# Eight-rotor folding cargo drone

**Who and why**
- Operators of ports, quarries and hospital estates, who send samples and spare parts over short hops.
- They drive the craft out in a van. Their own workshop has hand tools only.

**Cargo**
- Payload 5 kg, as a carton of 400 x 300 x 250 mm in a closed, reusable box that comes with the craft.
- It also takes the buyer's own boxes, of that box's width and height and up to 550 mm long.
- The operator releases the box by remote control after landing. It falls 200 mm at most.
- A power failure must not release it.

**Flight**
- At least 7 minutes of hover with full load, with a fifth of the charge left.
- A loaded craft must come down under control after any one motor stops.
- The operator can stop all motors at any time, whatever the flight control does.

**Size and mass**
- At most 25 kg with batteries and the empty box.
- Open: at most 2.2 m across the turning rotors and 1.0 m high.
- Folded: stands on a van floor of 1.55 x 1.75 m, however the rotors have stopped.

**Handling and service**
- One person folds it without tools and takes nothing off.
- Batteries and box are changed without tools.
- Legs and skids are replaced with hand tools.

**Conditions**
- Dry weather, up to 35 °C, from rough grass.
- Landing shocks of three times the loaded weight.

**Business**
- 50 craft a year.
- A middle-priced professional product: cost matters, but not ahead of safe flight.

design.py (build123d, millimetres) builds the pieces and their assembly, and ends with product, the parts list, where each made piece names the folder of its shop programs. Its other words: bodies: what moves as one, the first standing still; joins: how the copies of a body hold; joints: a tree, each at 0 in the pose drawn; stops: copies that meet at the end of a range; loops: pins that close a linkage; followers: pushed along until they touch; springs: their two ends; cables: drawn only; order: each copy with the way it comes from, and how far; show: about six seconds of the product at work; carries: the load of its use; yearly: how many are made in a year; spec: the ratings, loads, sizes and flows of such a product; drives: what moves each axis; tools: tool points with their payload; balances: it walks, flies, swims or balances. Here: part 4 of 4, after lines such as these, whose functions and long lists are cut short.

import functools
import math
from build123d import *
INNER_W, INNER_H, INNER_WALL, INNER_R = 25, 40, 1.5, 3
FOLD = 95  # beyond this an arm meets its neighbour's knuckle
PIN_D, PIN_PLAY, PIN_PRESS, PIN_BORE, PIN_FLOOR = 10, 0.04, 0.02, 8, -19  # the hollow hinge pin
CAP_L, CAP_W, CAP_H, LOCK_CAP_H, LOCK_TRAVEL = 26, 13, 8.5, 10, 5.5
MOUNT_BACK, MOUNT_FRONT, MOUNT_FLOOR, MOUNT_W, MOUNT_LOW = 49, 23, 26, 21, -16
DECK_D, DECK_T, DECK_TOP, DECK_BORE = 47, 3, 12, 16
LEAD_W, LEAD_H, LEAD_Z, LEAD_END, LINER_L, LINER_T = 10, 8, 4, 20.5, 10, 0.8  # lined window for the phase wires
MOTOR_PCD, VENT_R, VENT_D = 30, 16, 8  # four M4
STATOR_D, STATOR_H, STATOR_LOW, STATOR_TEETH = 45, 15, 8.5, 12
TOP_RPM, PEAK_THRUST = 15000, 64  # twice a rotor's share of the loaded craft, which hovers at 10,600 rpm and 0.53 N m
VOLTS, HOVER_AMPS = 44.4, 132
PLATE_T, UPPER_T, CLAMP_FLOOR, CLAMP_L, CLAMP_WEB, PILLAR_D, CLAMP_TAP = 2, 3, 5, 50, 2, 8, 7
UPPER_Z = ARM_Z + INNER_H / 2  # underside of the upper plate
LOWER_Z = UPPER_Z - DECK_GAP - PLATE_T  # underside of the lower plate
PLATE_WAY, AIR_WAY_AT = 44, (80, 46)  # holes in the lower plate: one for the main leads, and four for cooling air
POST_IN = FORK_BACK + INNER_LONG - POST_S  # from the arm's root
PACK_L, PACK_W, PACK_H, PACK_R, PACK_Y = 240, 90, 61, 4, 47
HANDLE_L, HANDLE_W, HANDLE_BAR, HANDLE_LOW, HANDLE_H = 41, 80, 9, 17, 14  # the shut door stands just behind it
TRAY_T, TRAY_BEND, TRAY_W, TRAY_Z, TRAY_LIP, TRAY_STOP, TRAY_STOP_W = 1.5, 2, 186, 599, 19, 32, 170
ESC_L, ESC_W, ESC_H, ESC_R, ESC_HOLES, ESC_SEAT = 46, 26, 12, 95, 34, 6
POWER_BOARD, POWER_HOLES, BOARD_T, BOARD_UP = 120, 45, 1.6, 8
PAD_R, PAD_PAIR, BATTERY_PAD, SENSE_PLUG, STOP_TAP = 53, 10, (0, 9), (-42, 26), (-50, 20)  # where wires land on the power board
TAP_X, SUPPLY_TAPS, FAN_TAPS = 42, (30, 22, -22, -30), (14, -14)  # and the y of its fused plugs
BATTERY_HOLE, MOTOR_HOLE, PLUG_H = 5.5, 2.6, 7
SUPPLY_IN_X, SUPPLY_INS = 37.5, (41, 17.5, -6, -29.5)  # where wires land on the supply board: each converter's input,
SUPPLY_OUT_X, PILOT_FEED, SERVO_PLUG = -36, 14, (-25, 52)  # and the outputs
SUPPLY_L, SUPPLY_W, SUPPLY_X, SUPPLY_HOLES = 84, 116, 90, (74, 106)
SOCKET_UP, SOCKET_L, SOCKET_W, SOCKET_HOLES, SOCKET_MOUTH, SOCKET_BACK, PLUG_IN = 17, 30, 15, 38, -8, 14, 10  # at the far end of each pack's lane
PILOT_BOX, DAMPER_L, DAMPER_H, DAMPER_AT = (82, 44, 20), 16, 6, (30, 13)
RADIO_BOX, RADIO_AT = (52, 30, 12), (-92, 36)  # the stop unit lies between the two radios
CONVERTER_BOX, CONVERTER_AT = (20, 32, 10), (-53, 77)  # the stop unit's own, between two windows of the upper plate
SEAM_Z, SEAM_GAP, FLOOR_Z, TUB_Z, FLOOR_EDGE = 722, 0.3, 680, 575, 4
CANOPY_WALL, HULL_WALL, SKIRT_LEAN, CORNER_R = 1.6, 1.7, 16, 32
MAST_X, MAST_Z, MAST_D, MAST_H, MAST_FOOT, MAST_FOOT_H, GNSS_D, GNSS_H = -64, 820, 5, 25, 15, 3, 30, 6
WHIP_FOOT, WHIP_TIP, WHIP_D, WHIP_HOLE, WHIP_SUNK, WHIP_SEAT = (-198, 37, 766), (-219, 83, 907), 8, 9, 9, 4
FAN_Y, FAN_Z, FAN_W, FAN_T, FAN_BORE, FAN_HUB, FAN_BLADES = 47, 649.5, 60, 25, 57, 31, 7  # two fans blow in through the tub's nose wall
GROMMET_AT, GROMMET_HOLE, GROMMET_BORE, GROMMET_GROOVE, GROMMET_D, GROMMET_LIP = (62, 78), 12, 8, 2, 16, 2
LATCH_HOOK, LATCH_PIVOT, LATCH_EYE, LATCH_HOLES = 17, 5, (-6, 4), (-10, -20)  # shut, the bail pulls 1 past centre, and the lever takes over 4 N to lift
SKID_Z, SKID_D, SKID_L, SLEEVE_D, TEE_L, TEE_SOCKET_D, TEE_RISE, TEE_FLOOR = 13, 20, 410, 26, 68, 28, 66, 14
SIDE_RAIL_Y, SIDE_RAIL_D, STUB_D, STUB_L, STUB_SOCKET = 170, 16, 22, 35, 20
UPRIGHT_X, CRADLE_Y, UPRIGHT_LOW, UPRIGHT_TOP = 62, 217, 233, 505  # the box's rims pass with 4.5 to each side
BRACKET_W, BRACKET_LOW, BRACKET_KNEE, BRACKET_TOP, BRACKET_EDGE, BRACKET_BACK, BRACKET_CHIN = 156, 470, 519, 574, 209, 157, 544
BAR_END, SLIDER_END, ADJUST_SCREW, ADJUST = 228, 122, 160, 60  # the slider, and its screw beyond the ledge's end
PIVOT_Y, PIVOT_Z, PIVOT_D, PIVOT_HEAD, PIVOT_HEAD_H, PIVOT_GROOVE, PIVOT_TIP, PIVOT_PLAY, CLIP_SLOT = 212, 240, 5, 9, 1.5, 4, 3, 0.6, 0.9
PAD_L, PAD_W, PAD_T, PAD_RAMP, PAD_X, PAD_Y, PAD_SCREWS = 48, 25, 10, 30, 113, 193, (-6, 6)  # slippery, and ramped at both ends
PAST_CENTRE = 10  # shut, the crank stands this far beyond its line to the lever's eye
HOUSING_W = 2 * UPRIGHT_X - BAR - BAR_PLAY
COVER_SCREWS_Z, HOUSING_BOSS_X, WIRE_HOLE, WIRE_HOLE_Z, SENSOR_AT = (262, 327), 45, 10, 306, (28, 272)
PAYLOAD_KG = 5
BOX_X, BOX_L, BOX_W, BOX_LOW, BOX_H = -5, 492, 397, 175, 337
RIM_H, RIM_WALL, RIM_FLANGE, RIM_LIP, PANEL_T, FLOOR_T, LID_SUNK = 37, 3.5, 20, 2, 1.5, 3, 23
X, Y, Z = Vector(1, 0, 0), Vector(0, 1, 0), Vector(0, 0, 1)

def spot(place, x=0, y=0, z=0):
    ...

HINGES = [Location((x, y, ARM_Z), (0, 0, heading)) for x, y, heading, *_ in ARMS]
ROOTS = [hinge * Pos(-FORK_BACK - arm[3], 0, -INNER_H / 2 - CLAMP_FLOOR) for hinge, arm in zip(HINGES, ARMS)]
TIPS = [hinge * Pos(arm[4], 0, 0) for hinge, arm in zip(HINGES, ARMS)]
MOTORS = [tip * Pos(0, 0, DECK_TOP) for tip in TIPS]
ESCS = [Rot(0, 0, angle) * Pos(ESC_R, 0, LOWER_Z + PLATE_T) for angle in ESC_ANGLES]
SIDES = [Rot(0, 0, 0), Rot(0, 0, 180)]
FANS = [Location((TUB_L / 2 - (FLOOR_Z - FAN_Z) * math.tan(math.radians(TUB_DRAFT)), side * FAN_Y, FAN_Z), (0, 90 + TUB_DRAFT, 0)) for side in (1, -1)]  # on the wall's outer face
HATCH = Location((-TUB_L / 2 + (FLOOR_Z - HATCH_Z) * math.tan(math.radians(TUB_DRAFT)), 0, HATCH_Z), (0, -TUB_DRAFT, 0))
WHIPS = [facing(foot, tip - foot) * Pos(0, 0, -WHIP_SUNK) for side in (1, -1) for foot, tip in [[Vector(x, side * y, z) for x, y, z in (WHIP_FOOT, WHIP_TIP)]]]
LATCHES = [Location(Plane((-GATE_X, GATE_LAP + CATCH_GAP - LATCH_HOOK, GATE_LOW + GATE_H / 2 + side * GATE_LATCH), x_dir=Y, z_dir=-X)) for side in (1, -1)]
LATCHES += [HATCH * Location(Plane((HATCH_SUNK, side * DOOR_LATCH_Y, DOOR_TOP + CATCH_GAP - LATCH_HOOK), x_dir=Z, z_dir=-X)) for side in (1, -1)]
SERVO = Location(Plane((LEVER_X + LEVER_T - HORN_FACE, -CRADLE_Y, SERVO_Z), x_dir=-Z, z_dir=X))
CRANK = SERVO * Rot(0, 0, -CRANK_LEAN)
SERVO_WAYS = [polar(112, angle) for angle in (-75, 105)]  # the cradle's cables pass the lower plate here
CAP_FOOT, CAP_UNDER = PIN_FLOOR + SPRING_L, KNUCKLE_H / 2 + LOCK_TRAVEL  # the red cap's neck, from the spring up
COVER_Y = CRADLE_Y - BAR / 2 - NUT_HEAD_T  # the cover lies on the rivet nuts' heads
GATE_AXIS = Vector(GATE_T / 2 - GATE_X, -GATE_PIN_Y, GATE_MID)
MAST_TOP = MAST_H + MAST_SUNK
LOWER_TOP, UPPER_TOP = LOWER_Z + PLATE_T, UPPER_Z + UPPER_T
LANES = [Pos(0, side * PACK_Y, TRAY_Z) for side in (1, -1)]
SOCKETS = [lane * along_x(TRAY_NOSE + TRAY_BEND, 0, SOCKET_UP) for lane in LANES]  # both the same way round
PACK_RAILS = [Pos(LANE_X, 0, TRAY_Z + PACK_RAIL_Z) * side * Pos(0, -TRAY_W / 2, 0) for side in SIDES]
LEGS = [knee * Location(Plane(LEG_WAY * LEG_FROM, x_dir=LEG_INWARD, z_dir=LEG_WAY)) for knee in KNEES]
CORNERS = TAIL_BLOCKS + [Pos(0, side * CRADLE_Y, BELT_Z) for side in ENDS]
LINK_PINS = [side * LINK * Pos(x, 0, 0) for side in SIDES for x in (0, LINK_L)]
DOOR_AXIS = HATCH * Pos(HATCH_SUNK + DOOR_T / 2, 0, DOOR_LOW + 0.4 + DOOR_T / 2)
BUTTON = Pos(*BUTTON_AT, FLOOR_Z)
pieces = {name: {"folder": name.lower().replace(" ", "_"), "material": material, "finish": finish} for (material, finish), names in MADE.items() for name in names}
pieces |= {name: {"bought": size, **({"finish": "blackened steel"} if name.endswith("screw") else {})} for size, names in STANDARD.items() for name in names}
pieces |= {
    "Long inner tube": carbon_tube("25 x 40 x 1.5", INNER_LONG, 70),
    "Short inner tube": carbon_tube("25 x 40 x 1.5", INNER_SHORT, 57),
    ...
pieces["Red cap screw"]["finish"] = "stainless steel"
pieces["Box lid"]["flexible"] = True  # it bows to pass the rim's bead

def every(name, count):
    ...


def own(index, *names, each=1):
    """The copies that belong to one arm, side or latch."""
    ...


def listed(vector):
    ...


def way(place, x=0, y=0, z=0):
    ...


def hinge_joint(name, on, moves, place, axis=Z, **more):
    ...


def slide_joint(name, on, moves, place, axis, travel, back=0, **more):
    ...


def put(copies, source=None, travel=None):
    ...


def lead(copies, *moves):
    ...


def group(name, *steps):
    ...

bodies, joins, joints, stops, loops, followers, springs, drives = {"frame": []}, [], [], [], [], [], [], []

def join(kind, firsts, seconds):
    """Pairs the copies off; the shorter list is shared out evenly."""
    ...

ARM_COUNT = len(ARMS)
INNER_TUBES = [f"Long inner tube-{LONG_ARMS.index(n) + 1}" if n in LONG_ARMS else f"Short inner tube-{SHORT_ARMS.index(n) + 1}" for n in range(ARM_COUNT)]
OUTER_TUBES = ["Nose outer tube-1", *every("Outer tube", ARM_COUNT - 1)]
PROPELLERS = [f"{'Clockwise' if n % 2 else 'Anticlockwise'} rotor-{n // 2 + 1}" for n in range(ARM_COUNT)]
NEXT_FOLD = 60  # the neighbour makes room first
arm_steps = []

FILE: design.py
for n, (knuckle, motor) in enumerate(zip(HINGES, MOTORS)):
    arm, rotor, fold, lock, neighbour = f"arm {n + 1}", f"rotor {n + 1}", f"fold {n + 1}", f"lock {n + 1}", (n + 1) % ARM_COUNT + 1
    lock_pins, bushes = (own(n, name, each=2) for name in ("Lock pin", "Hinge bush"))
    bodies[arm] = [*own(n, "Tongue", "Tongue screw", "Motor mount", "Mount screw", "Lead liner", "Motor base", "Stator"), OUTER_TUBES[n], *bushes, *own(n, "Motor screw", each=4)]
    bodies[rotor] = [*own(n, "Motor bell"), PROPELLERS[n], *own(n, "Rotor screw", each=2)]
    bodies[lock] = [*own(n, "Red cap", "Red cap screw", "Lock rod", "Lock cap", "Lock cap screw"), *lock_pins]
    join("glue", INNER_TUBES[n], own(n, "Fork"))  # heat-cured epoxy, in a jig
    join("glue", own(n, "Lead liner"), own(n, "Motor mount"))
    join("glue", OUTER_TUBES[n], own(n, "Tongue", "Motor mount"))
    join("press", bushes, own(n, "Tongue"))  # sold oversize and drawn as fitted
    join("press", own(n, "Hinge pin"), own(n, "Fork"))
    join("press", lock_pins, own(n, "Lock cap"))
    joints += [
        hinge_joint(fold, "frame", arm, knuckle, range=[0, FOLD], holds_by=[lock_pins[0], *own(n, "Tongue")], after={lock: LOCK_TRAVEL, f"lock {neighbour}": LOCK_TRAVEL, f"fold {neighbour}": NEXT_FOLD}),
        hinge_joint(rotor, arm, rotor, motor, -Z if n % 2 else Z),
        slide_joint(lock, "frame", lock, knuckle, -Z, LOCK_TRAVEL),
    ]
    stops += [{"joint": fold, "at": end, "between": own(n, "Fork", "Tongue")} for end in (0, FOLD)]
    stops += [{"joint": lock, "at": end, "between": own(n, cap, "Fork")} for end, cap in ((0, "Lock cap"), (LOCK_TRAVEL, "Red cap"))]
    springs.append({"copy": f"Lock spring-{n + 1}", "from": ["frame", listed(spot(knuckle, z=PIN_FLOOR))], "to": [lock, listed(spot(knuckle, z=CAP_FOOT))]})
    drives.append({"joint": rotor, "by": own(n, "Stator", "Motor bell"), "rated": 0.7, "peak": 1.2, "speed": TOP_RPM * 360 / 60})
    out = Vector(way(knuckle, 1))
    arm_steps += [
        group(f"mount {n + 1}", put(own(n, "Motor mount")), put(own(n, "Lead liner"), -out, 30)),
        group(
            f"outer arm {n + 1}", put(own(n, "Tongue")), put(bushes[0], Z, 15), put(bushes[1], -Z, 15),
            put(OUTER_TUBES[n], out, 30), put(f"@mount {n + 1}", out, 30), put(own(n, "Tongue screw", "Mount screw"), -Z, 15),
            put(own(n, "Motor base", "Stator", "Motor bell"), Z, 15), put(own(n, "Motor screw", each=4), -Z, 30), put(PROPELLERS[n], Z, 15), put(own(n, "Rotor screw", each=2), Z, 12),
        ),
        group(f"bolt {n + 1}", put(own(n, "Lock cap")), put([*lock_pins, *own(n, "Lock rod")], Z, 12), put(own(n, "Lock cap screw"), -Z, 15)),
        group(
            f"whole arm {n + 1}", put(f"@outer arm {n + 1}"), put(own(n, "Fork"), -out, 40), put(own(n, "Hinge pin"), Z, 50), put(f"@bolt {n + 1}", -Z, 60),
            put(own(n, "Lock spring"), Z, 55), put(own(n, "Red cap"), Z, 15), put(own(n, "Red cap screw"), Z, 15), put(INNER_TUBES[n], -out, 35), put(own(n, "Fork screw"), -Z, 10),
        ),
        put(f"@whole arm {n + 1}", Z, 50), put(own(n, "Root screw"), Z, 45),
    ]

# ---- Landing gear: its top frame is bonded in a jig; legs, skids and skid ends come off for repair
join("glue", every("Cross rail", 2), ["Right hand shoulder-1", "Left hand shoulder-2", "Left hand shoulder-1", "Right hand shoulder-2"])
SHOULDERS = [f"{hand} hand shoulder-{side + 1}" for side in range(2) for hand in ("Right", "Left")]
join("glue", SHOULDERS, every("Side rail", 2))
join("glue", SHOULDERS, ["Post-3", "Post-4", "Post-1", "Post-2"])
for fitting in ("Leg plug", "Skid tee"):
    join("glue", every(fitting, 4), every("Leg", 4))
join("press", every("Skid pin", 8), every("Skid", 2))  # sold oversize and drawn as fitted
join("press", every("Skid pin", 8), [f"{name}-{2 * side + number}" for side in range(2) for name, number in (("Skid end", 1), ("Skid tee", 1), ("Skid tee", 2), ("Skid end", 2))])
gear_steps = [
    put(SHOULDERS[0]), put("Cross rail-1", Y, 45), put(SHOULDERS[3], Y, 45), put(every("Side rail", 2), X, 25),
    group("front shoulders", put(SHOULDERS[1]), put("Cross rail-2", Y, 45), put(SHOULDERS[2], Y, 45)), put("@front shoulders", X, 25),
    put(every("Post", 4), Z, 45),
]
for n, leg in enumerate(LEGS):
    down = Vector(way(leg, z=1))
    gear_steps += [group(f"leg {n + 1}", put(own(n, "Leg")), put(own(n, "Leg plug"), -down, 40), put(own(n, "Skid tee"), down, 60)), put(f"@leg {n + 1}", down, 35), put(own(n, "Leg screw"), way(leg, 1), 15)]
for n, side in enumerate(SIDES):
    ahead = Vector(way(side, 1))
    gear_steps += [put(own(n, "Skid"), X, SKID_L), put(own(2 * n, "Skid end"), -ahead, 60), put(own(2 * n + 1, "Skid end"), ahead, 60), put(own(n, "Skid pin", each=4), way(side, 0, -1), 30)]

# ---- Cradle: shut, each servo's crank lies past centre against a stop, so the box stays without power
CRANK_OPEN = PAST_CENTRE + 100
ALL_UPRIGHTS = [f"{kind}-{side + 1}" for side in range(2) for kind in ("Upright", "Wired upright")]
join("press", every("Knob insert", 4), every("Bracket", 2))  # all inserts are knurled and set hot
join("crimp", every("Cover nut", 8), ALL_UPRIGHTS)
join("glue", ALL_UPRIGHTS, every("Bracket", 2))
join("glue", every("Cross", 4), every("Middle bar", 2))
join("glue", ["Cross-1", "Cross-4", "Cross-2", "Cross-3"], every("Side bar", 4))
join("glue", every("End cap", 4), ALL_UPRIGHTS)
join("press", every("Housing insert", 8), every("Servo housing", 2))
join("glue", every("Box sensor", 2), every("Housing cover", 2))
join("weld", every("Hanger", 4), every("Ledge", 2))  # TIG
join("weld", every("Hanger", 4), every("Tie rod", 2))
join("weld", every("Ledge lever", 2), every("Ledge", 2))
join("weld", every("Ledge lever", 2), every("Tie rod", 2))
cradle_steps = []
for n, side in enumerate(SIDES):
    crank, link, ledge_name = f"crank {n + 1}", f"link {n + 1}", f"ledge {n + 1}"
    link_screws, crosses, hangers, pins, clips = (own(n, name, each=2) for name in ("Link screw", "Cross", "Hanger", "Pivot pin", "Pivot clip"))
    bodies[crank] = [*own(n, "Servo horn"), link_screws[0]]
    bodies[link] = own(n, "Link")
    bodies[ledge_name] = [*own(n, "Ledge", "Tie rod", "Ledge lever"), *hangers, *own(n, "Ledge pad", each=2), *own(n, "Pad screw", each=4), link_screws[1]]
    joints += [
        hinge_joint(crank, "frame", crank, side * CRANK, range=[0, CRANK_OPEN]),
        hinge_joint(link, crank, link, LINK_PINS[2 * n]),
        hinge_joint(ledge_name, "frame", ledge_name, side * Pos(0, -PIVOT_Y, PIVOT_Z), -X),
    ]
    loops.append({"between": [link, ledge_name], "at": listed(LINK_PINS[2 * n + 1].position), "axis": way(side, 1)})
    stops.append({"joint": crank, "at": 0, "between": own(n, "Link", "Servo housing")})
    drives.append({"joint": crank, "by": own(n, "Servo", "Servo horn"), "rated": 1.1, "peak": 3.2, "speed": 460})
    ahead, inward = Vector(way(side, 1)), Vector(way(side, 0, 1))
    cradle_steps += [
        group(f"bracket {n + 1}", put(own(n, "Bracket")), put(own(n, "Knob insert", each=2), -Z, 10)), put(f"@bracket {n + 1}", -inward, 25), put(own(n, "Red knob", each=2), Z, 35),
        put(ALL_UPRIGHTS[2 * n : 2 * n + 2], -Z, 40), put(own(n, "Bracket rivet", each=2), inward, 10),
        group(f"belt {n + 1}", put(own(n, "Middle bar")), put(crosses[0], -ahead, 25), put(crosses[1], ahead, 25)),
        put(f"@belt {n + 1}", -Z, 135), put([*own(n, "Cross rivet", each=2), *own(n, "Cover nut", each=4)], inward, 10),
        group(f"cover {n + 1}", put(own(n, "Housing cover")), put(own(n, "Box sensor"), -inward, 5)),
        group(
            f"housing {n + 1}", put(own(n, "Servo housing")), put(own(n, "Housing insert", each=4), inward, 10), put(own(n, "Servo", "Servo horn"), inward, 30),
            put(own(n, "Servo screw", each=4), ahead, 70), put(own(n, "Link"), inward, 30), put(link_screws[0], ahead, 50),
            put(f"@cover {n + 1}", inward, 10), put(own(n, "Housing screw", each=4), inward, 10),
        ),
        put(f"@housing {n + 1}", inward, 35), put(own(n, "Cover screw", each=4), inward, 15), put(own(n, "End cap", each=2), -Z, 25),
        group(
            f"hung ledge {n + 1}", put(own(n, "Ledge")), put([*hangers, *own(n, "Ledge lever")], Z, 30), put(own(n, "Tie rod"), ahead, 180),
            put(own(n, "Ledge pad", each=2), Z, 45), put(own(n, "Pad screw", each=4), -Z, 12),
        ),
        put(f"@hung ledge {n + 1}", -Z, 50), put(pins[0], -ahead, 50), put(pins[1], ahead, 50), put(clips, -Z, 10), put(link_screws[1], ahead, 10),
    ]
cradle_steps += [put(["Side bar-1", "Side bar-2"], -X, 35), put(["Side bar-3", "Side bar-4"], X, 35)]

# ---- Gate, nose bar and battery door
bodies["tail"] = ["Hinge block-1", "Latch block-1", "Gate pin-1", *own(0, "Slider insert", "Slider screw", "Latch catch", "Latch seat", each=2), *own(0, "Catch insert", "Catch screw", each=4)]
bodies["nose"] = ["Nose bar-1", *every("Nose block", 2), *own(1, "Slider insert", "Slider screw", each=2), *own(0, "Nose insert", "Nose screw", each=4)]
bodies["gate"] = ["Gate-1", *own(0, "Latch base", each=2), *every("Gate latch screw", 4)]
bodies["door"] = ["Battery door-1", *own(1, "Latch base", each=2), *every("Door latch screw", 4)]
join("press", every("Slider insert", 4), ["Hinge block-1", "Latch block-1", *every("Nose block", 2)])
join("press", every("Nose insert", 4), every("Nose block", 2))
join("press", every("Catch insert", 8), ["Latch block-1", "Door frame-1"])
join("glue", every("Latch seat", 4), ["Latch block-1", "Door frame-1"])
join("glue", "Gate pin-1", "Hinge block-1")
join("glue", every("Door pin", 2), "Door frame-1")
for n, latch in enumerate(LATCHES):
    bodies[f"lever {n + 1}"], bodies[f"bail {n + 1}"] = own(n, "Latch lever"), own(n, "Latch bail")
joints += [
    slide_joint("tail", "frame", "tail", CORNERS[0] * Pos(ADJUST_SCREW, 0, 0), X, ADJUST, holds_by=["Slider screw-1", "Side bar-1"]),
    slide_joint("nose", "frame", "nose", CORNERS[2] * Pos(ADJUST_SCREW, 0, 0), X, ADJUST, holds_by=["Slider screw-3", "Side bar-3"]),
    hinge_joint("gate", "tail", "gate", Pos(GATE_AXIS), range=[0, 90], holds_by=["Latch bail-1", "Latch catch-1"], after={"lever 1": 130, "lever 2": 130}),
    hinge_joint("door", "frame", "door", DOOR_AXIS, -Y, range=[0, 90], holds_by=["Latch bail-3", "Latch catch-3"], after={"lever 3": 130, "lever 4": 130}),
]
for n, latch in enumerate(LATCHES):
    joints += [
        hinge_joint(f"lever {n + 1}", "gate" if n < 2 else "door", f"lever {n + 1}", latch * Pos(0, 0, LATCH_PIVOT), Y, range=[0, 130], holds_by=own(n, "Latch bail", "Latch catch")),
        hinge_joint(f"bail {n + 1}", f"lever {n + 1}", f"bail {n + 1}", latch * Pos(LATCH_EYE[0], 0, LATCH_EYE[1]), -Y, range=[0, 180]),
    ]
    followers.append({"joint": f"bail {n + 1}", "between": own(n, "Latch bail", "Latch catch") + own(n, "Catch screw", each=2), "pushed": True})
stops += [{"joint": name, "at": end, "between": own(n, "Slider screw", "Side bar")} for name, n in (("tail", 0), ("nose", 2)) for end in (0, ADJUST)]
DOOR_OUT = Vector(way(HATCH, -1))
HOOK_ON = [lead(own(n, "Latch base", "Latch lever", "Latch bail"), way(latch, x=2), way(latch, z=15)) for n, latch in enumerate(LATCHES)]
belt_steps = [
    group(
        "tail gate", put("Hinge block-1"), put("Gate-1", -X, 15), put("Gate pin-1", -Z, 70), put("Latch block-1", X, 15), put(own(0, "Slider insert", each=2), -Z, 12),
        put([*own(0, "Latch seat", each=2), *own(0, "Catch insert", each=4)], -X, 8), put(own(0, "Latch catch", each=2), -X, 8), put(own(0, "Catch screw", each=4), -X, 10), *HOOK_ON[:2], put(every("Gate latch screw", 4), X, 15),
    ),
    put("@tail gate", -X, 115),
    *[step for n in range(2) for step in (group(f"nose block {n + 1}", put(own(n, "Nose block")), put(own(n + 2, "Slider insert"), -Z, 12), put(own(n, "Nose insert", each=2), X, 10)), put(f"@nose block {n + 1}", X, 115))],
    put("Nose bar-1", X, 10), put(every("Nose screw", 4), X, 15), put(every("Slider screw", 4), -Z, 15),
]

# ---- Hull and centre frame
join("glue", "Door frame-1", "Lower hull-1")
join("glue", [*every("Canopy stay", 6), "Antenna seat-1", "Mast-1"], "Canopy-1")
join("press", every("Stay insert", 6), every("Canopy stay", 6))
join("glue", "GNSS receiver-1", "Mast-1")
join("press", every("Tray nut", 8), "Battery tray-1")
join("glue", "Pack rib-1", "Battery tray-1")
join("press", every("Rail insert", 4), every("Pack rail", 2))
join("press", every("Controller nut", 16), "Lower plate-1")
join("press", every("Clamp dowel", 16), every("Root clamp", ARM_COUNT))
RADIOS = ["Control receiver-1", "Telemetry radio-1", "Stop unit-1", "Stop converter-1"]  # and what goes with them
join("glue", [*every("Damper", 4), *RADIOS], "Upper plate-1")  # by foam tape
join("glue", every("Damper", 4), "Autopilot-1")
for n, (lane, fan) in enumerate(zip(LANES, FANS)):
    battery, wheel = f"pack {n + 1}", f"fan {n + 1}"
    bodies[battery], bodies[wheel] = own(n, "Battery", "Battery plug"), own(n, "Fan rotor")
    joints += [
        slide_joint(battery, "frame", battery, lane, -X, PACK_L + HANDLE_L + 2 * PLUG_IN, comes_out=True, holds_by=[*own(n, "Battery"), "Battery door-1"], after={"lever 3": 130, "lever 4": 130, "door": 90}),
        hinge_joint(wheel, "frame", wheel, fan * Pos(0, 0, -FAN_T)),
    ]
    stops.append({"joint": battery, "at": 0, "between": own(n, "Battery plug", "Battery socket")})
FAN_OUT = Vector(way(FANS[0], z=1))
hull_steps = [
    group(
        "hatch", put("Door frame-1"), put([*own(1, "Latch seat", each=2), *own(1, "Catch insert", each=4)], DOOR_OUT, 12), put("Battery door-1", DOOR_OUT, 15), put("Door pin-1", -Y, 15), put("Door pin-2", Y, 15),
        put(own(1, "Latch catch", each=2), DOOR_OUT, 12), put(own(1, "Catch screw", each=4), DOOR_OUT, 12), *HOOK_ON[2:], put(every("Door latch screw", 4), -DOOR_OUT, 12),
    ),
    group(
        "tub", put("Lower hull-1"), put("@hatch", -DOOR_OUT, 20), put(own(0, "Grommet", each=2), -Z, 8), put("Arming button-1", -Z, 15), put("Button nut-1", Z, 15),
        *[put(own(n, "Fan frame", "Fan rotor"), -FAN_OUT, 20) for n in range(2)], put(every("Fan guard", 2), FAN_OUT, 10), put(every("Fan screw", 8), FAN_OUT, 15),
    ),
    put(every("Post collar", 4), Z, 35), put("@tub", Z, 125), put(every("Post washer", 4), Z, 45), put(every("Post spacer", 4), Z, 45),
    *[group(f"pack rail {n + 1}", put(own(n, "Pack rail")), put(own(n, "Rail insert", each=2), way(rail, 0, -1), 8)) for n, rail in enumerate(PACK_RAILS)],
    group(
        "tray", put("Battery tray-1"), put(every("Tray nut", 8), -Z, 5), put("Pack rib-1", Z, 10), put("@pack rail 1", Z, 40), put("@pack rail 2", Z, 40),
        *[put(own(n, "Rail screw", each=2), way(rail, 0, -1), 10) for n, rail in enumerate(PACK_RAILS)], put(every("Battery socket", 2), -X, 20), put(every("Socket screw", 4), X, 20),
    ),
    *[group(f"clamp {n + 1}", put(own(n, "Root clamp")), put(own(n, "Clamp dowel", each=2), -Z, 6)) for n in range(ARM_COUNT)],
    group(
        "lower deck", put("Lower plate-1"), put([*every("Controller nut", 16), *own(1, "Grommet", each=2)], -Z, 8),
        *[put(f"@clamp {n + 1}", Z, 10) for n in range(ARM_COUNT)], put([*every("Standoff", 4), *own(0, "Board spacer", each=4)], Z, 10),
        put([*every("Lower clamp screw", 32), *every("Lower standoff screw", 4), *own(0, "Spacer screw", each=4)], -Z, 12), put(every("Speed controller", ARM_COUNT), Z, 50), put(every("Controller screw", 16), Z, 50),
        put("Power board-1", Z, 40), put(own(0, "Board screw", each=4), Z, 40), put("@tray", -Z, 10), put(every("Tray screw", 8), Z, 50),
        *[put(own(n, "Battery", "Battery plug"), -X, 290) for n in range(2)],
    ),
    put("@lower deck", Z, 130), put(every("Post screw", 4), Z, 50),
]
top_steps = [
    group(
        "upper deck", put("Upper plate-1"), put([*own(1, "Board spacer", each=4), *every("Damper", 4), *RADIOS], Z, 10),
        put(own(1, "Spacer screw", each=4), -Z, 10), put(["Supply board-1", "Autopilot-1"], Z, 15), put(own(1, "Board screw", each=4), Z, 30),
    ),
    put("@upper deck", Z, 10), put([*every("Upper clamp screw", 32), *every("Upper standoff screw", 4)], Z, 45),
    group(
        "top", put("Canopy-1"), put([*every("Canopy stay", 6), "Antenna seat-1"], -Z, 60), put(every("Stay insert", 6), -Z, 10),
        *[put(own(n, name), way(whip, z=sense), 25) for n, whip in enumerate(WHIPS) for name, sense in (("Antenna", 1), ("Antenna nut", -1))],
        put("Mast-1", Z, 15), put("GNSS receiver-1", Z, 6),
    ),
    put("@top", Z, 110), put(every("Canopy screw", 6), -Z, 12),
]

# ---- Box: welded with hot air
BOTTOM_RIMS, TOP_RIMS, BOX_WALLS = ([*every(long, 2), *every(short, 2)] for long, short in (("Long bottom rim", "Short bottom rim"), ("Long top rim", "Short top rim"), ("Box side", "Box end")))
bodies["box"], bodies["lid"] = ["Box floor-1", *BOTTOM_RIMS, *BOX_WALLS, *TOP_RIMS], ["Box lid-1"]
join("weld", BOTTOM_RIMS, "Box floor-1")
join("weld", BOTTOM_RIMS, BOX_WALLS)
join("weld", BOX_WALLS[:2], BOX_WALLS[2:])
join("weld", BOX_WALLS[:2], BOX_WALLS[:1:-1])
join("weld", TOP_RIMS, BOX_WALLS)
CLEAR_OF_BOX = BOX_H + 60  # the box drops to the ground, and the craft lifts off it
BOX_LIFT = 0.3  # the ledges first raise it so far, as the cranks pass centre
joints += [
    slide_joint("drop", "frame", "box", Pos(BOX_X, 0, BOX_LOW), -Z, CLEAR_OF_BOX, BOX_LIFT, loose=True, after={"crank 1": CRANK_OPEN, "crank 2": CRANK_OPEN}),
    slide_joint("lid", "box", "lid", Pos(BOX_X, 0, BOX_LOW + BOX_H), Z, LID_SUNK + 2 * PANEL_T, comes_out=True, holds_by=["Box lid-1", "Long top rim-1"]),
]
box_steps = [
    group("parcel box", put("Box floor-1"), *[put(name, -Z, 45) for name in BOTTOM_RIMS], *[put(name, Z, 45) for name in (*BOX_WALLS, *TOP_RIMS, "Box lid-1")]),
    put("@parcel box", -X, 500),
]

# ---- Wiring
# 44.4 V, 400 A peak: two like 22.2 V packs plug into two like keyed sockets (the battery disconnect); a fixed link behind these puts them in series.
#   Plus and minus follow that link, and then run as a close pair to the power board and its shunt, so that their fields cancel at the compass.
#   Each motor: a 60 A fuse and a pair of wires from the power board to its 60 A speed controller, three 14 AWG phase wires through its arm, and a signal lead from the stop unit.
#   Each fan, each of the supply board's four converters, and the stop unit's converter has its own fuse, plug and lead from the power board.
# 5 V, 3 A, twice: two converters feed the autopilot's two inputs, and nothing else; the autopilot feeds the GNSS receiver and both radios, and the stop unit in reserve.
# 5 V, 1 A: the stop unit's own converter feeds that unit alone, whatever becomes of the autopilot and the supply board.
# 7.4 V, 3 A, twice: a converter for each release servo and its box sensor; their signals pass the supply board to the autopilot.
# The autopilot's eight drive signals pass through the stop unit, which cuts them whatever the autopilot does: while the arming button is out,
#   and until the operator, standing clear, lets them through with that unit's own transmitter, whose stop button cuts them again.
# The phase wires run in a braided sleeve and have bullet plugs at both ends; the cradle's leads have a plug under the tub; all are tied down where they leave a tube
cables = []


def via(place, point, heading, body="frame"):
    return [body, listed(spot(place, *point)), way(place, *Vector(heading).normalized())]


def at(point, heading):
    return via(Pos(), point, heading)


def cable(d, colour, *through):
    cables.append({"d": d, "finish": f"{colour} rubber", "through": list(through)})


PHASE_D, MAIN_D, POLE = 3, 8.5, 7  # 14 AWG and 6 AWG in silicone; in each socket plus lies so far to the left, and minus to the right
POWER_TOP, SUPPLY_TOP, PILOT_Z = LOWER_TOP + BOARD_UP + BOARD_T, UPPER_TOP + BOARD_UP + BOARD_T, UPPER_TOP + DAMPER_H + PILOT_BOX[2] / 2
PILOT_END, PILOT_SIDE, PILOT_TOP = PILOT_BOX[0] / 2, PILOT_BOX[1] / 2, PILOT_Z + PILOT_BOX[2] / 2
RADIO_END, RADIO_TOP, TAP_Z, FEED_Z = RADIO_AT[0] + RADIO_BOX[0] / 2, UPPER_TOP + RADIO_BOX[2], POWER_TOP + PLUG_H, SUPPLY_TOP + PLUG_H
TREFOIL = [(-1.6, -0.9), (0, 1.85), (1.6, -0.9)]  # three phase wires, bundled
SIGNAL_WAYS = [(26, 1), (16, 1), (0, 1), (-16, 1), (-26, -1), (-16, -1), (0, -1), (16, -1)]  # through the upper plate: x, side
for n, (controller, root, knuckle, tip) in enumerate(zip(ESCS, ROOTS, HINGES, TIPS)):
    arm = f"arm {n + 1}"
    for row, (y, z) in zip((-1, 0, 1), TREFOIL):
        step = row * (PHASE_D + 0.3)
        cable(
            PHASE_D, "black", via(controller, (ESC_L / 2, step, 8), X), via(root, (8, step, CLAMP_FLOOR + 6), X), via(root, (POST_IN, -8.5, CLAMP_FLOOR + INNER_H / 2 + step), X),
            via(knuckle, (-90, -2, step), X), via(knuckle, (-45, -3, step), X), via(knuckle, (-18, 3.5, step), (1, 0.65, 0)), via(knuckle, (14, 2.6, step), (1, -0.65, 0), arm), via(knuckle, (30, 0, step), X, arm),
            via(tip, (-MOUNT_FRONT - 2 * LINER_L, y, LEAD_Z + z - 0.5), X, arm), via(tip, (-MOUNT_FRONT - 2, y, LEAD_Z + z - 0.5), X, arm), via(tip, (-VENT_R - z, y, DECK_TOP + 3), Z, arm), via(tip, (-VENT_R - z, y, DECK_TOP + STATOR_LOW - 1.8), Z, arm),
        )
    for side, colour in ((1, "red"), (-1, "black")):
        cable(PHASE_D, colour, via(controller, (PAD_R - ESC_R, side * PAD_PAIR / 2, POWER_TOP - LOWER_TOP), Z), via(controller, (-30, side * PAD_PAIR / 2, ESC_H + 12), X), via(controller, (-19, side * PAD_PAIR / 2, ESC_H), -Z))
    x, side = SIGNAL_WAYS[n]
    rise, port = spot(controller, -6, 0, ESC_H), RADIO_AT[0] + x / 2
    cable(
        1.5, "white", at((port, side * 8, RADIO_TOP), Z), at((port + 25, side * (36 - x / 4), RADIO_TOP + 10), (1, side * 0.3, 0)), at((x - 14, side * (46 - x / 4), RADIO_TOP + 4), (1, side * 0.2, -0.4)),
        at((x, side * 52, UPPER_Z - 2), -Z), at(((x + rise.X) / 2, (side * 52 + rise.Y) / 2, UPPER_Z - 16), (rise.X - x, rise.Y - side * 52, -8)), at(rise, -Z),
    )
TAIL_X, TAIL_Z, PAIR_Z = spot(SOCKETS[0], z=8).X, TRAY_Z + SOCKET_UP + SOCKET_W / 2, LOWER_Z - 2 * MAIN_D  # the sockets' tails, and the height of the main pair
cable(MAIN_D, "blue", at((TAIL_X, PACK_Y - POLE, TAIL_Z), Z), at((TAIL_X, 0, TAIL_Z + 36), -Y), at((TAIL_X, POLE - PACK_Y, TAIL_Z), -Z))
for side, colour, radio, fan, tap in zip((1, -1), ("red", "black"), WHIPS, FANS, FAN_TAPS):
    beside = side * (MAIN_D + 0.5) / 2
    cable(
        MAIN_D, colour, at((TAIL_X, side * (PACK_Y + POLE), TAIL_Z), Z), at((TAIL_X - 5, side * 30, PAIR_Z - 9), (-0.45, -side, 0.45)), at((TAIL_X - 42, beside, PAIR_Z), -X),
        at((28, beside, PAIR_Z), -X), at((BATTERY_PAD[0], side * BATTERY_PAD[1], LOWER_TOP + BOARD_UP), Z),
    )
    for end, core in ((1, "red"), (-1, "black")):
        feed = side * PILOT_FEED + end
        cable(1.5, core, at((SUPPLY_X + SUPPLY_OUT_X, feed, FEED_Z), Z), at((PILOT_END + 2, feed, PILOT_TOP + 14), -X), at((PILOT_END - 9, feed, PILOT_TOP), -Z))
        cable(1.5, core, at((RADIO_END, side * (RADIO_AT[1] - 8) + end, UPPER_TOP + 8), X), at((-PILOT_END, side * 14 + end, PILOT_Z - 2), X))
        cable(1.5, core, at((TAP_X, tap + end, TAP_Z), Z), at((60, side * 32 + end, TAP_Z + 10), (1, side, -0.2)), at((AIR_WAY_AT[0] + 4, side * AIR_WAY_AT[1] + end, LOWER_Z), (1, 0, -1)), via(fan, (-FAN_BORE / 2, end, -HULL_WALL - FAN_T), Z))
    stud = spot(radio, z=-WHIP_SEAT - 5)
    cable(1.4, "black", via(radio, (0, 0, -WHIP_SEAT - 5), -Z), at((stud.X + 8, stud.Y, UPPER_TOP + 2), X), at((RADIO_AT[0] - RADIO_BOX[0] / 2, side * RADIO_AT[1], UPPER_TOP + 6), X))
for tap, inlet in zip(SUPPLY_TAPS, SUPPLY_INS):
    side, x = math.copysign(1, tap), 112 - abs(tap)
    cable(
        3, "red", at((TAP_X, tap, TAP_Z), Z), at((x - 22, tap + side * 24, UPPER_Z - 12), (1, side * 1.4, 0)), at((x, side * 80, UPPER_TOP), Z),
        at((x + 22, inlet / 2 + side * 36, FEED_Z + 15), (1, -side, 0)), at((SUPPLY_X + SUPPLY_IN_X, inlet, FEED_Z), -Z),
    )
cable(2, "white", at((*SENSE_PLUG, TAP_Z), Z), at((-35, 50, UPPER_Z), (0, 0.2, 1)), at((-32, PILOT_SIDE, PILOT_Z - 4), -Y))
cable(2.5, "white", at((SUPPLY_X + SUPPLY_OUT_X, 0, FEED_Z), Z), at((PILOT_END + 2, 0, PILOT_TOP + 14), -X), at((PILOT_END - 9, 0, PILOT_TOP), -Z))
cable(2.4, "black", at((MAST_X, 0, MAST_Z + MAST_TOP), -Z), at((MAST_X, 0, MAST_Z - 25), -Z), at((-PILOT_END, 0, PILOT_Z + 4), X))
cable(3, "white", at((RADIO_END, 6, UPPER_TOP + 6), X), at((-PILOT_END, -6, PILOT_Z - 5), X))
x, y = CONVERTER_AT
cable(2, "red", at((*STOP_TAP, TAP_Z), Z), at((x - 23, y - 3, UPPER_Z + 1), Z), at((x - CONVERTER_BOX[0] / 2, y - 3, UPPER_TOP + 5), X))
cable(2, "red", at((x, y - CONVERTER_BOX[1] / 2, UPPER_TOP + 4), -Y), at((x - 4, 24, UPPER_TOP + 2.5), -Y), at((RADIO_END, 11.5, UPPER_TOP + 3), -X))
cable(
    2, "white", via(BUTTON, (0, 0, 12), Z), via(BUTTON, (-3, 0, UPPER_Z - FLOOR_Z), (-0.3, 0, 1)), at((170, 44, UPPER_TOP + 8), (-1, 0.7, 0)), at((115, 63, UPPER_TOP + 4), -X),
    at((20, 63, UPPER_TOP + 6), (-1, 0, 0.1)), at((-90, 40, RADIO_TOP + 20), (-1, -0.7, 0)), at((RADIO_AT[0] - 20, 0, RADIO_TOP), -Z),
)

for side, sense in zip(SIDES, (-1, 1)):
    (x, y), hole = GROMMET_AT, SERVO_WAYS[0]
    for d, shift, ends in ((2.4, -1.2, [via(side, (HOUSING_W / 2 - 12, -CRADLE_Y, WIRE_HOLE_Z + 1.2), -X), via(side * SERVO, (-20, 0, 10), -Z)]), (2, 1.2, [via(side, (SENSOR_AT[0], -COVER_Y - 3, SENSOR_AT[1] + 6), -Z)])):
        plug = SUPPLY_X + SERVO_PLUG[0] + 2 * shift
        cable(
            d, "black", at((plug, sense * SERVO_PLUG[1], FEED_Z), Z), at((plug - 30, sense * (SERVO_PLUG[1] + 28), SUPPLY_TOP + 12 + shift), (-1, sense * 0.6, -0.4)),
            via(side, (hole[0] + shift, hole[1], UPPER_Z - 6), -Z), via(side, (hole[0] + shift, hole[1], LOWER_Z - 10), -Z), via(side, (hole[0] + 12 + shift, -104, TRAY_Z + 8), (0.2, 0, -1)),
            via(side, (x + shift, -y, TUB_Z + 2), -Z), via(side, (x + shift, -y, TUB_Z - 4), -Z), via(side, (UPRIGHT_X + shift, -SIDE_RAIL_Y, BRACKET_CHIN - 6), -Y),
            via(side, (UPRIGHT_X + shift, -CRADLE_Y + 17.5, UPRIGHT_TOP + 24.5), (0, -1, -1.3)), via(side, (UPRIGHT_X + shift, -CRADLE_Y + 2.5, UPRIGHT_TOP + 4), (0, -0.7, -1.3)),
            via(side, (UPRIGHT_X + shift, -CRADLE_Y - 3, UPRIGHT_TOP - 20), -Z), via(side, (UPRIGHT_X + shift, -CRADLE_Y - 3, WIRE_HOLE_Z + 14), -Z),
            via(side, (HOUSING_W / 2 - 1, -CRADLE_Y, WIRE_HOLE_Z - shift), -X), *ends,
        )


def spun(seconds):
    return {name: 720 * seconds for name in bodies if name.startswith(("rotor", "fan"))}


product = {
    "name": "Eight-rotor folding cargo drone",
    "yearly": 50,
    "pieces": pieces,
    "bodies": bodies,
    "joins": joins,
    "joints": joints,
    "stops": stops,
    "loops": loops,
    "followers": followers,
    "springs": springs,
    "drives": drives,
    "tools": [{"on": f"Ledge-{n + 1}", "at": listed(spot(side, 0, -PAD_Y, BOX_LOW)), "payload_kg": PAYLOAD_KG} for n, side in enumerate(SIDES)],  # either ledge bears all of it
    "carries": [{"on": ["Box floor-1"], "newtons": round(9.81 * PAYLOAD_KG)}],
    "balances": True,
    "cables": cables,
    "order": gear_steps + cradle_steps + hull_steps + arm_steps + top_steps + box_steps + belt_steps,
    "show": [
        {"move": spun(1.5), "seconds": 1.5, "steady": True},
        {"move": spun(1.7) | {"crank 1": PAST_CENTRE / 2, "crank 2": PAST_CENTRE / 2, "drop": -BOX_LIFT}, "seconds": 0.2, "steady": True},
        {"move": spun(2.5) | {"crank 1": CRANK_OPEN, "crank 2": CRANK_OPEN}, "seconds": 0.8, "steady": True},
        {"move": spun(3.5) | {"drop": BOX_LOW}, "seconds": 1, "steady": True},
        {"move": {f"lock {n + 1}": LOCK_TRAVEL for n in range(ARM_COUNT)}, "seconds": 0.4},
        {"move": {f"fold {n + 1}": FOLD for n in range(ARM_COUNT)}, "seconds": 2},
        {"move": {f"lock {n + 1}": 0 for n in range(ARM_COUNT)}, "seconds": 0.3},
    ],
    "spec": {
        "grams": 21800,  # an estimate, with the empty box
        "volts": VOLTS,
        "loads": [{"on": "Motor mount-2", "newtons": PEAK_THRUST, "way": [0, 0, 1], "at": listed(MOTORS[1].position)}],
    },
}
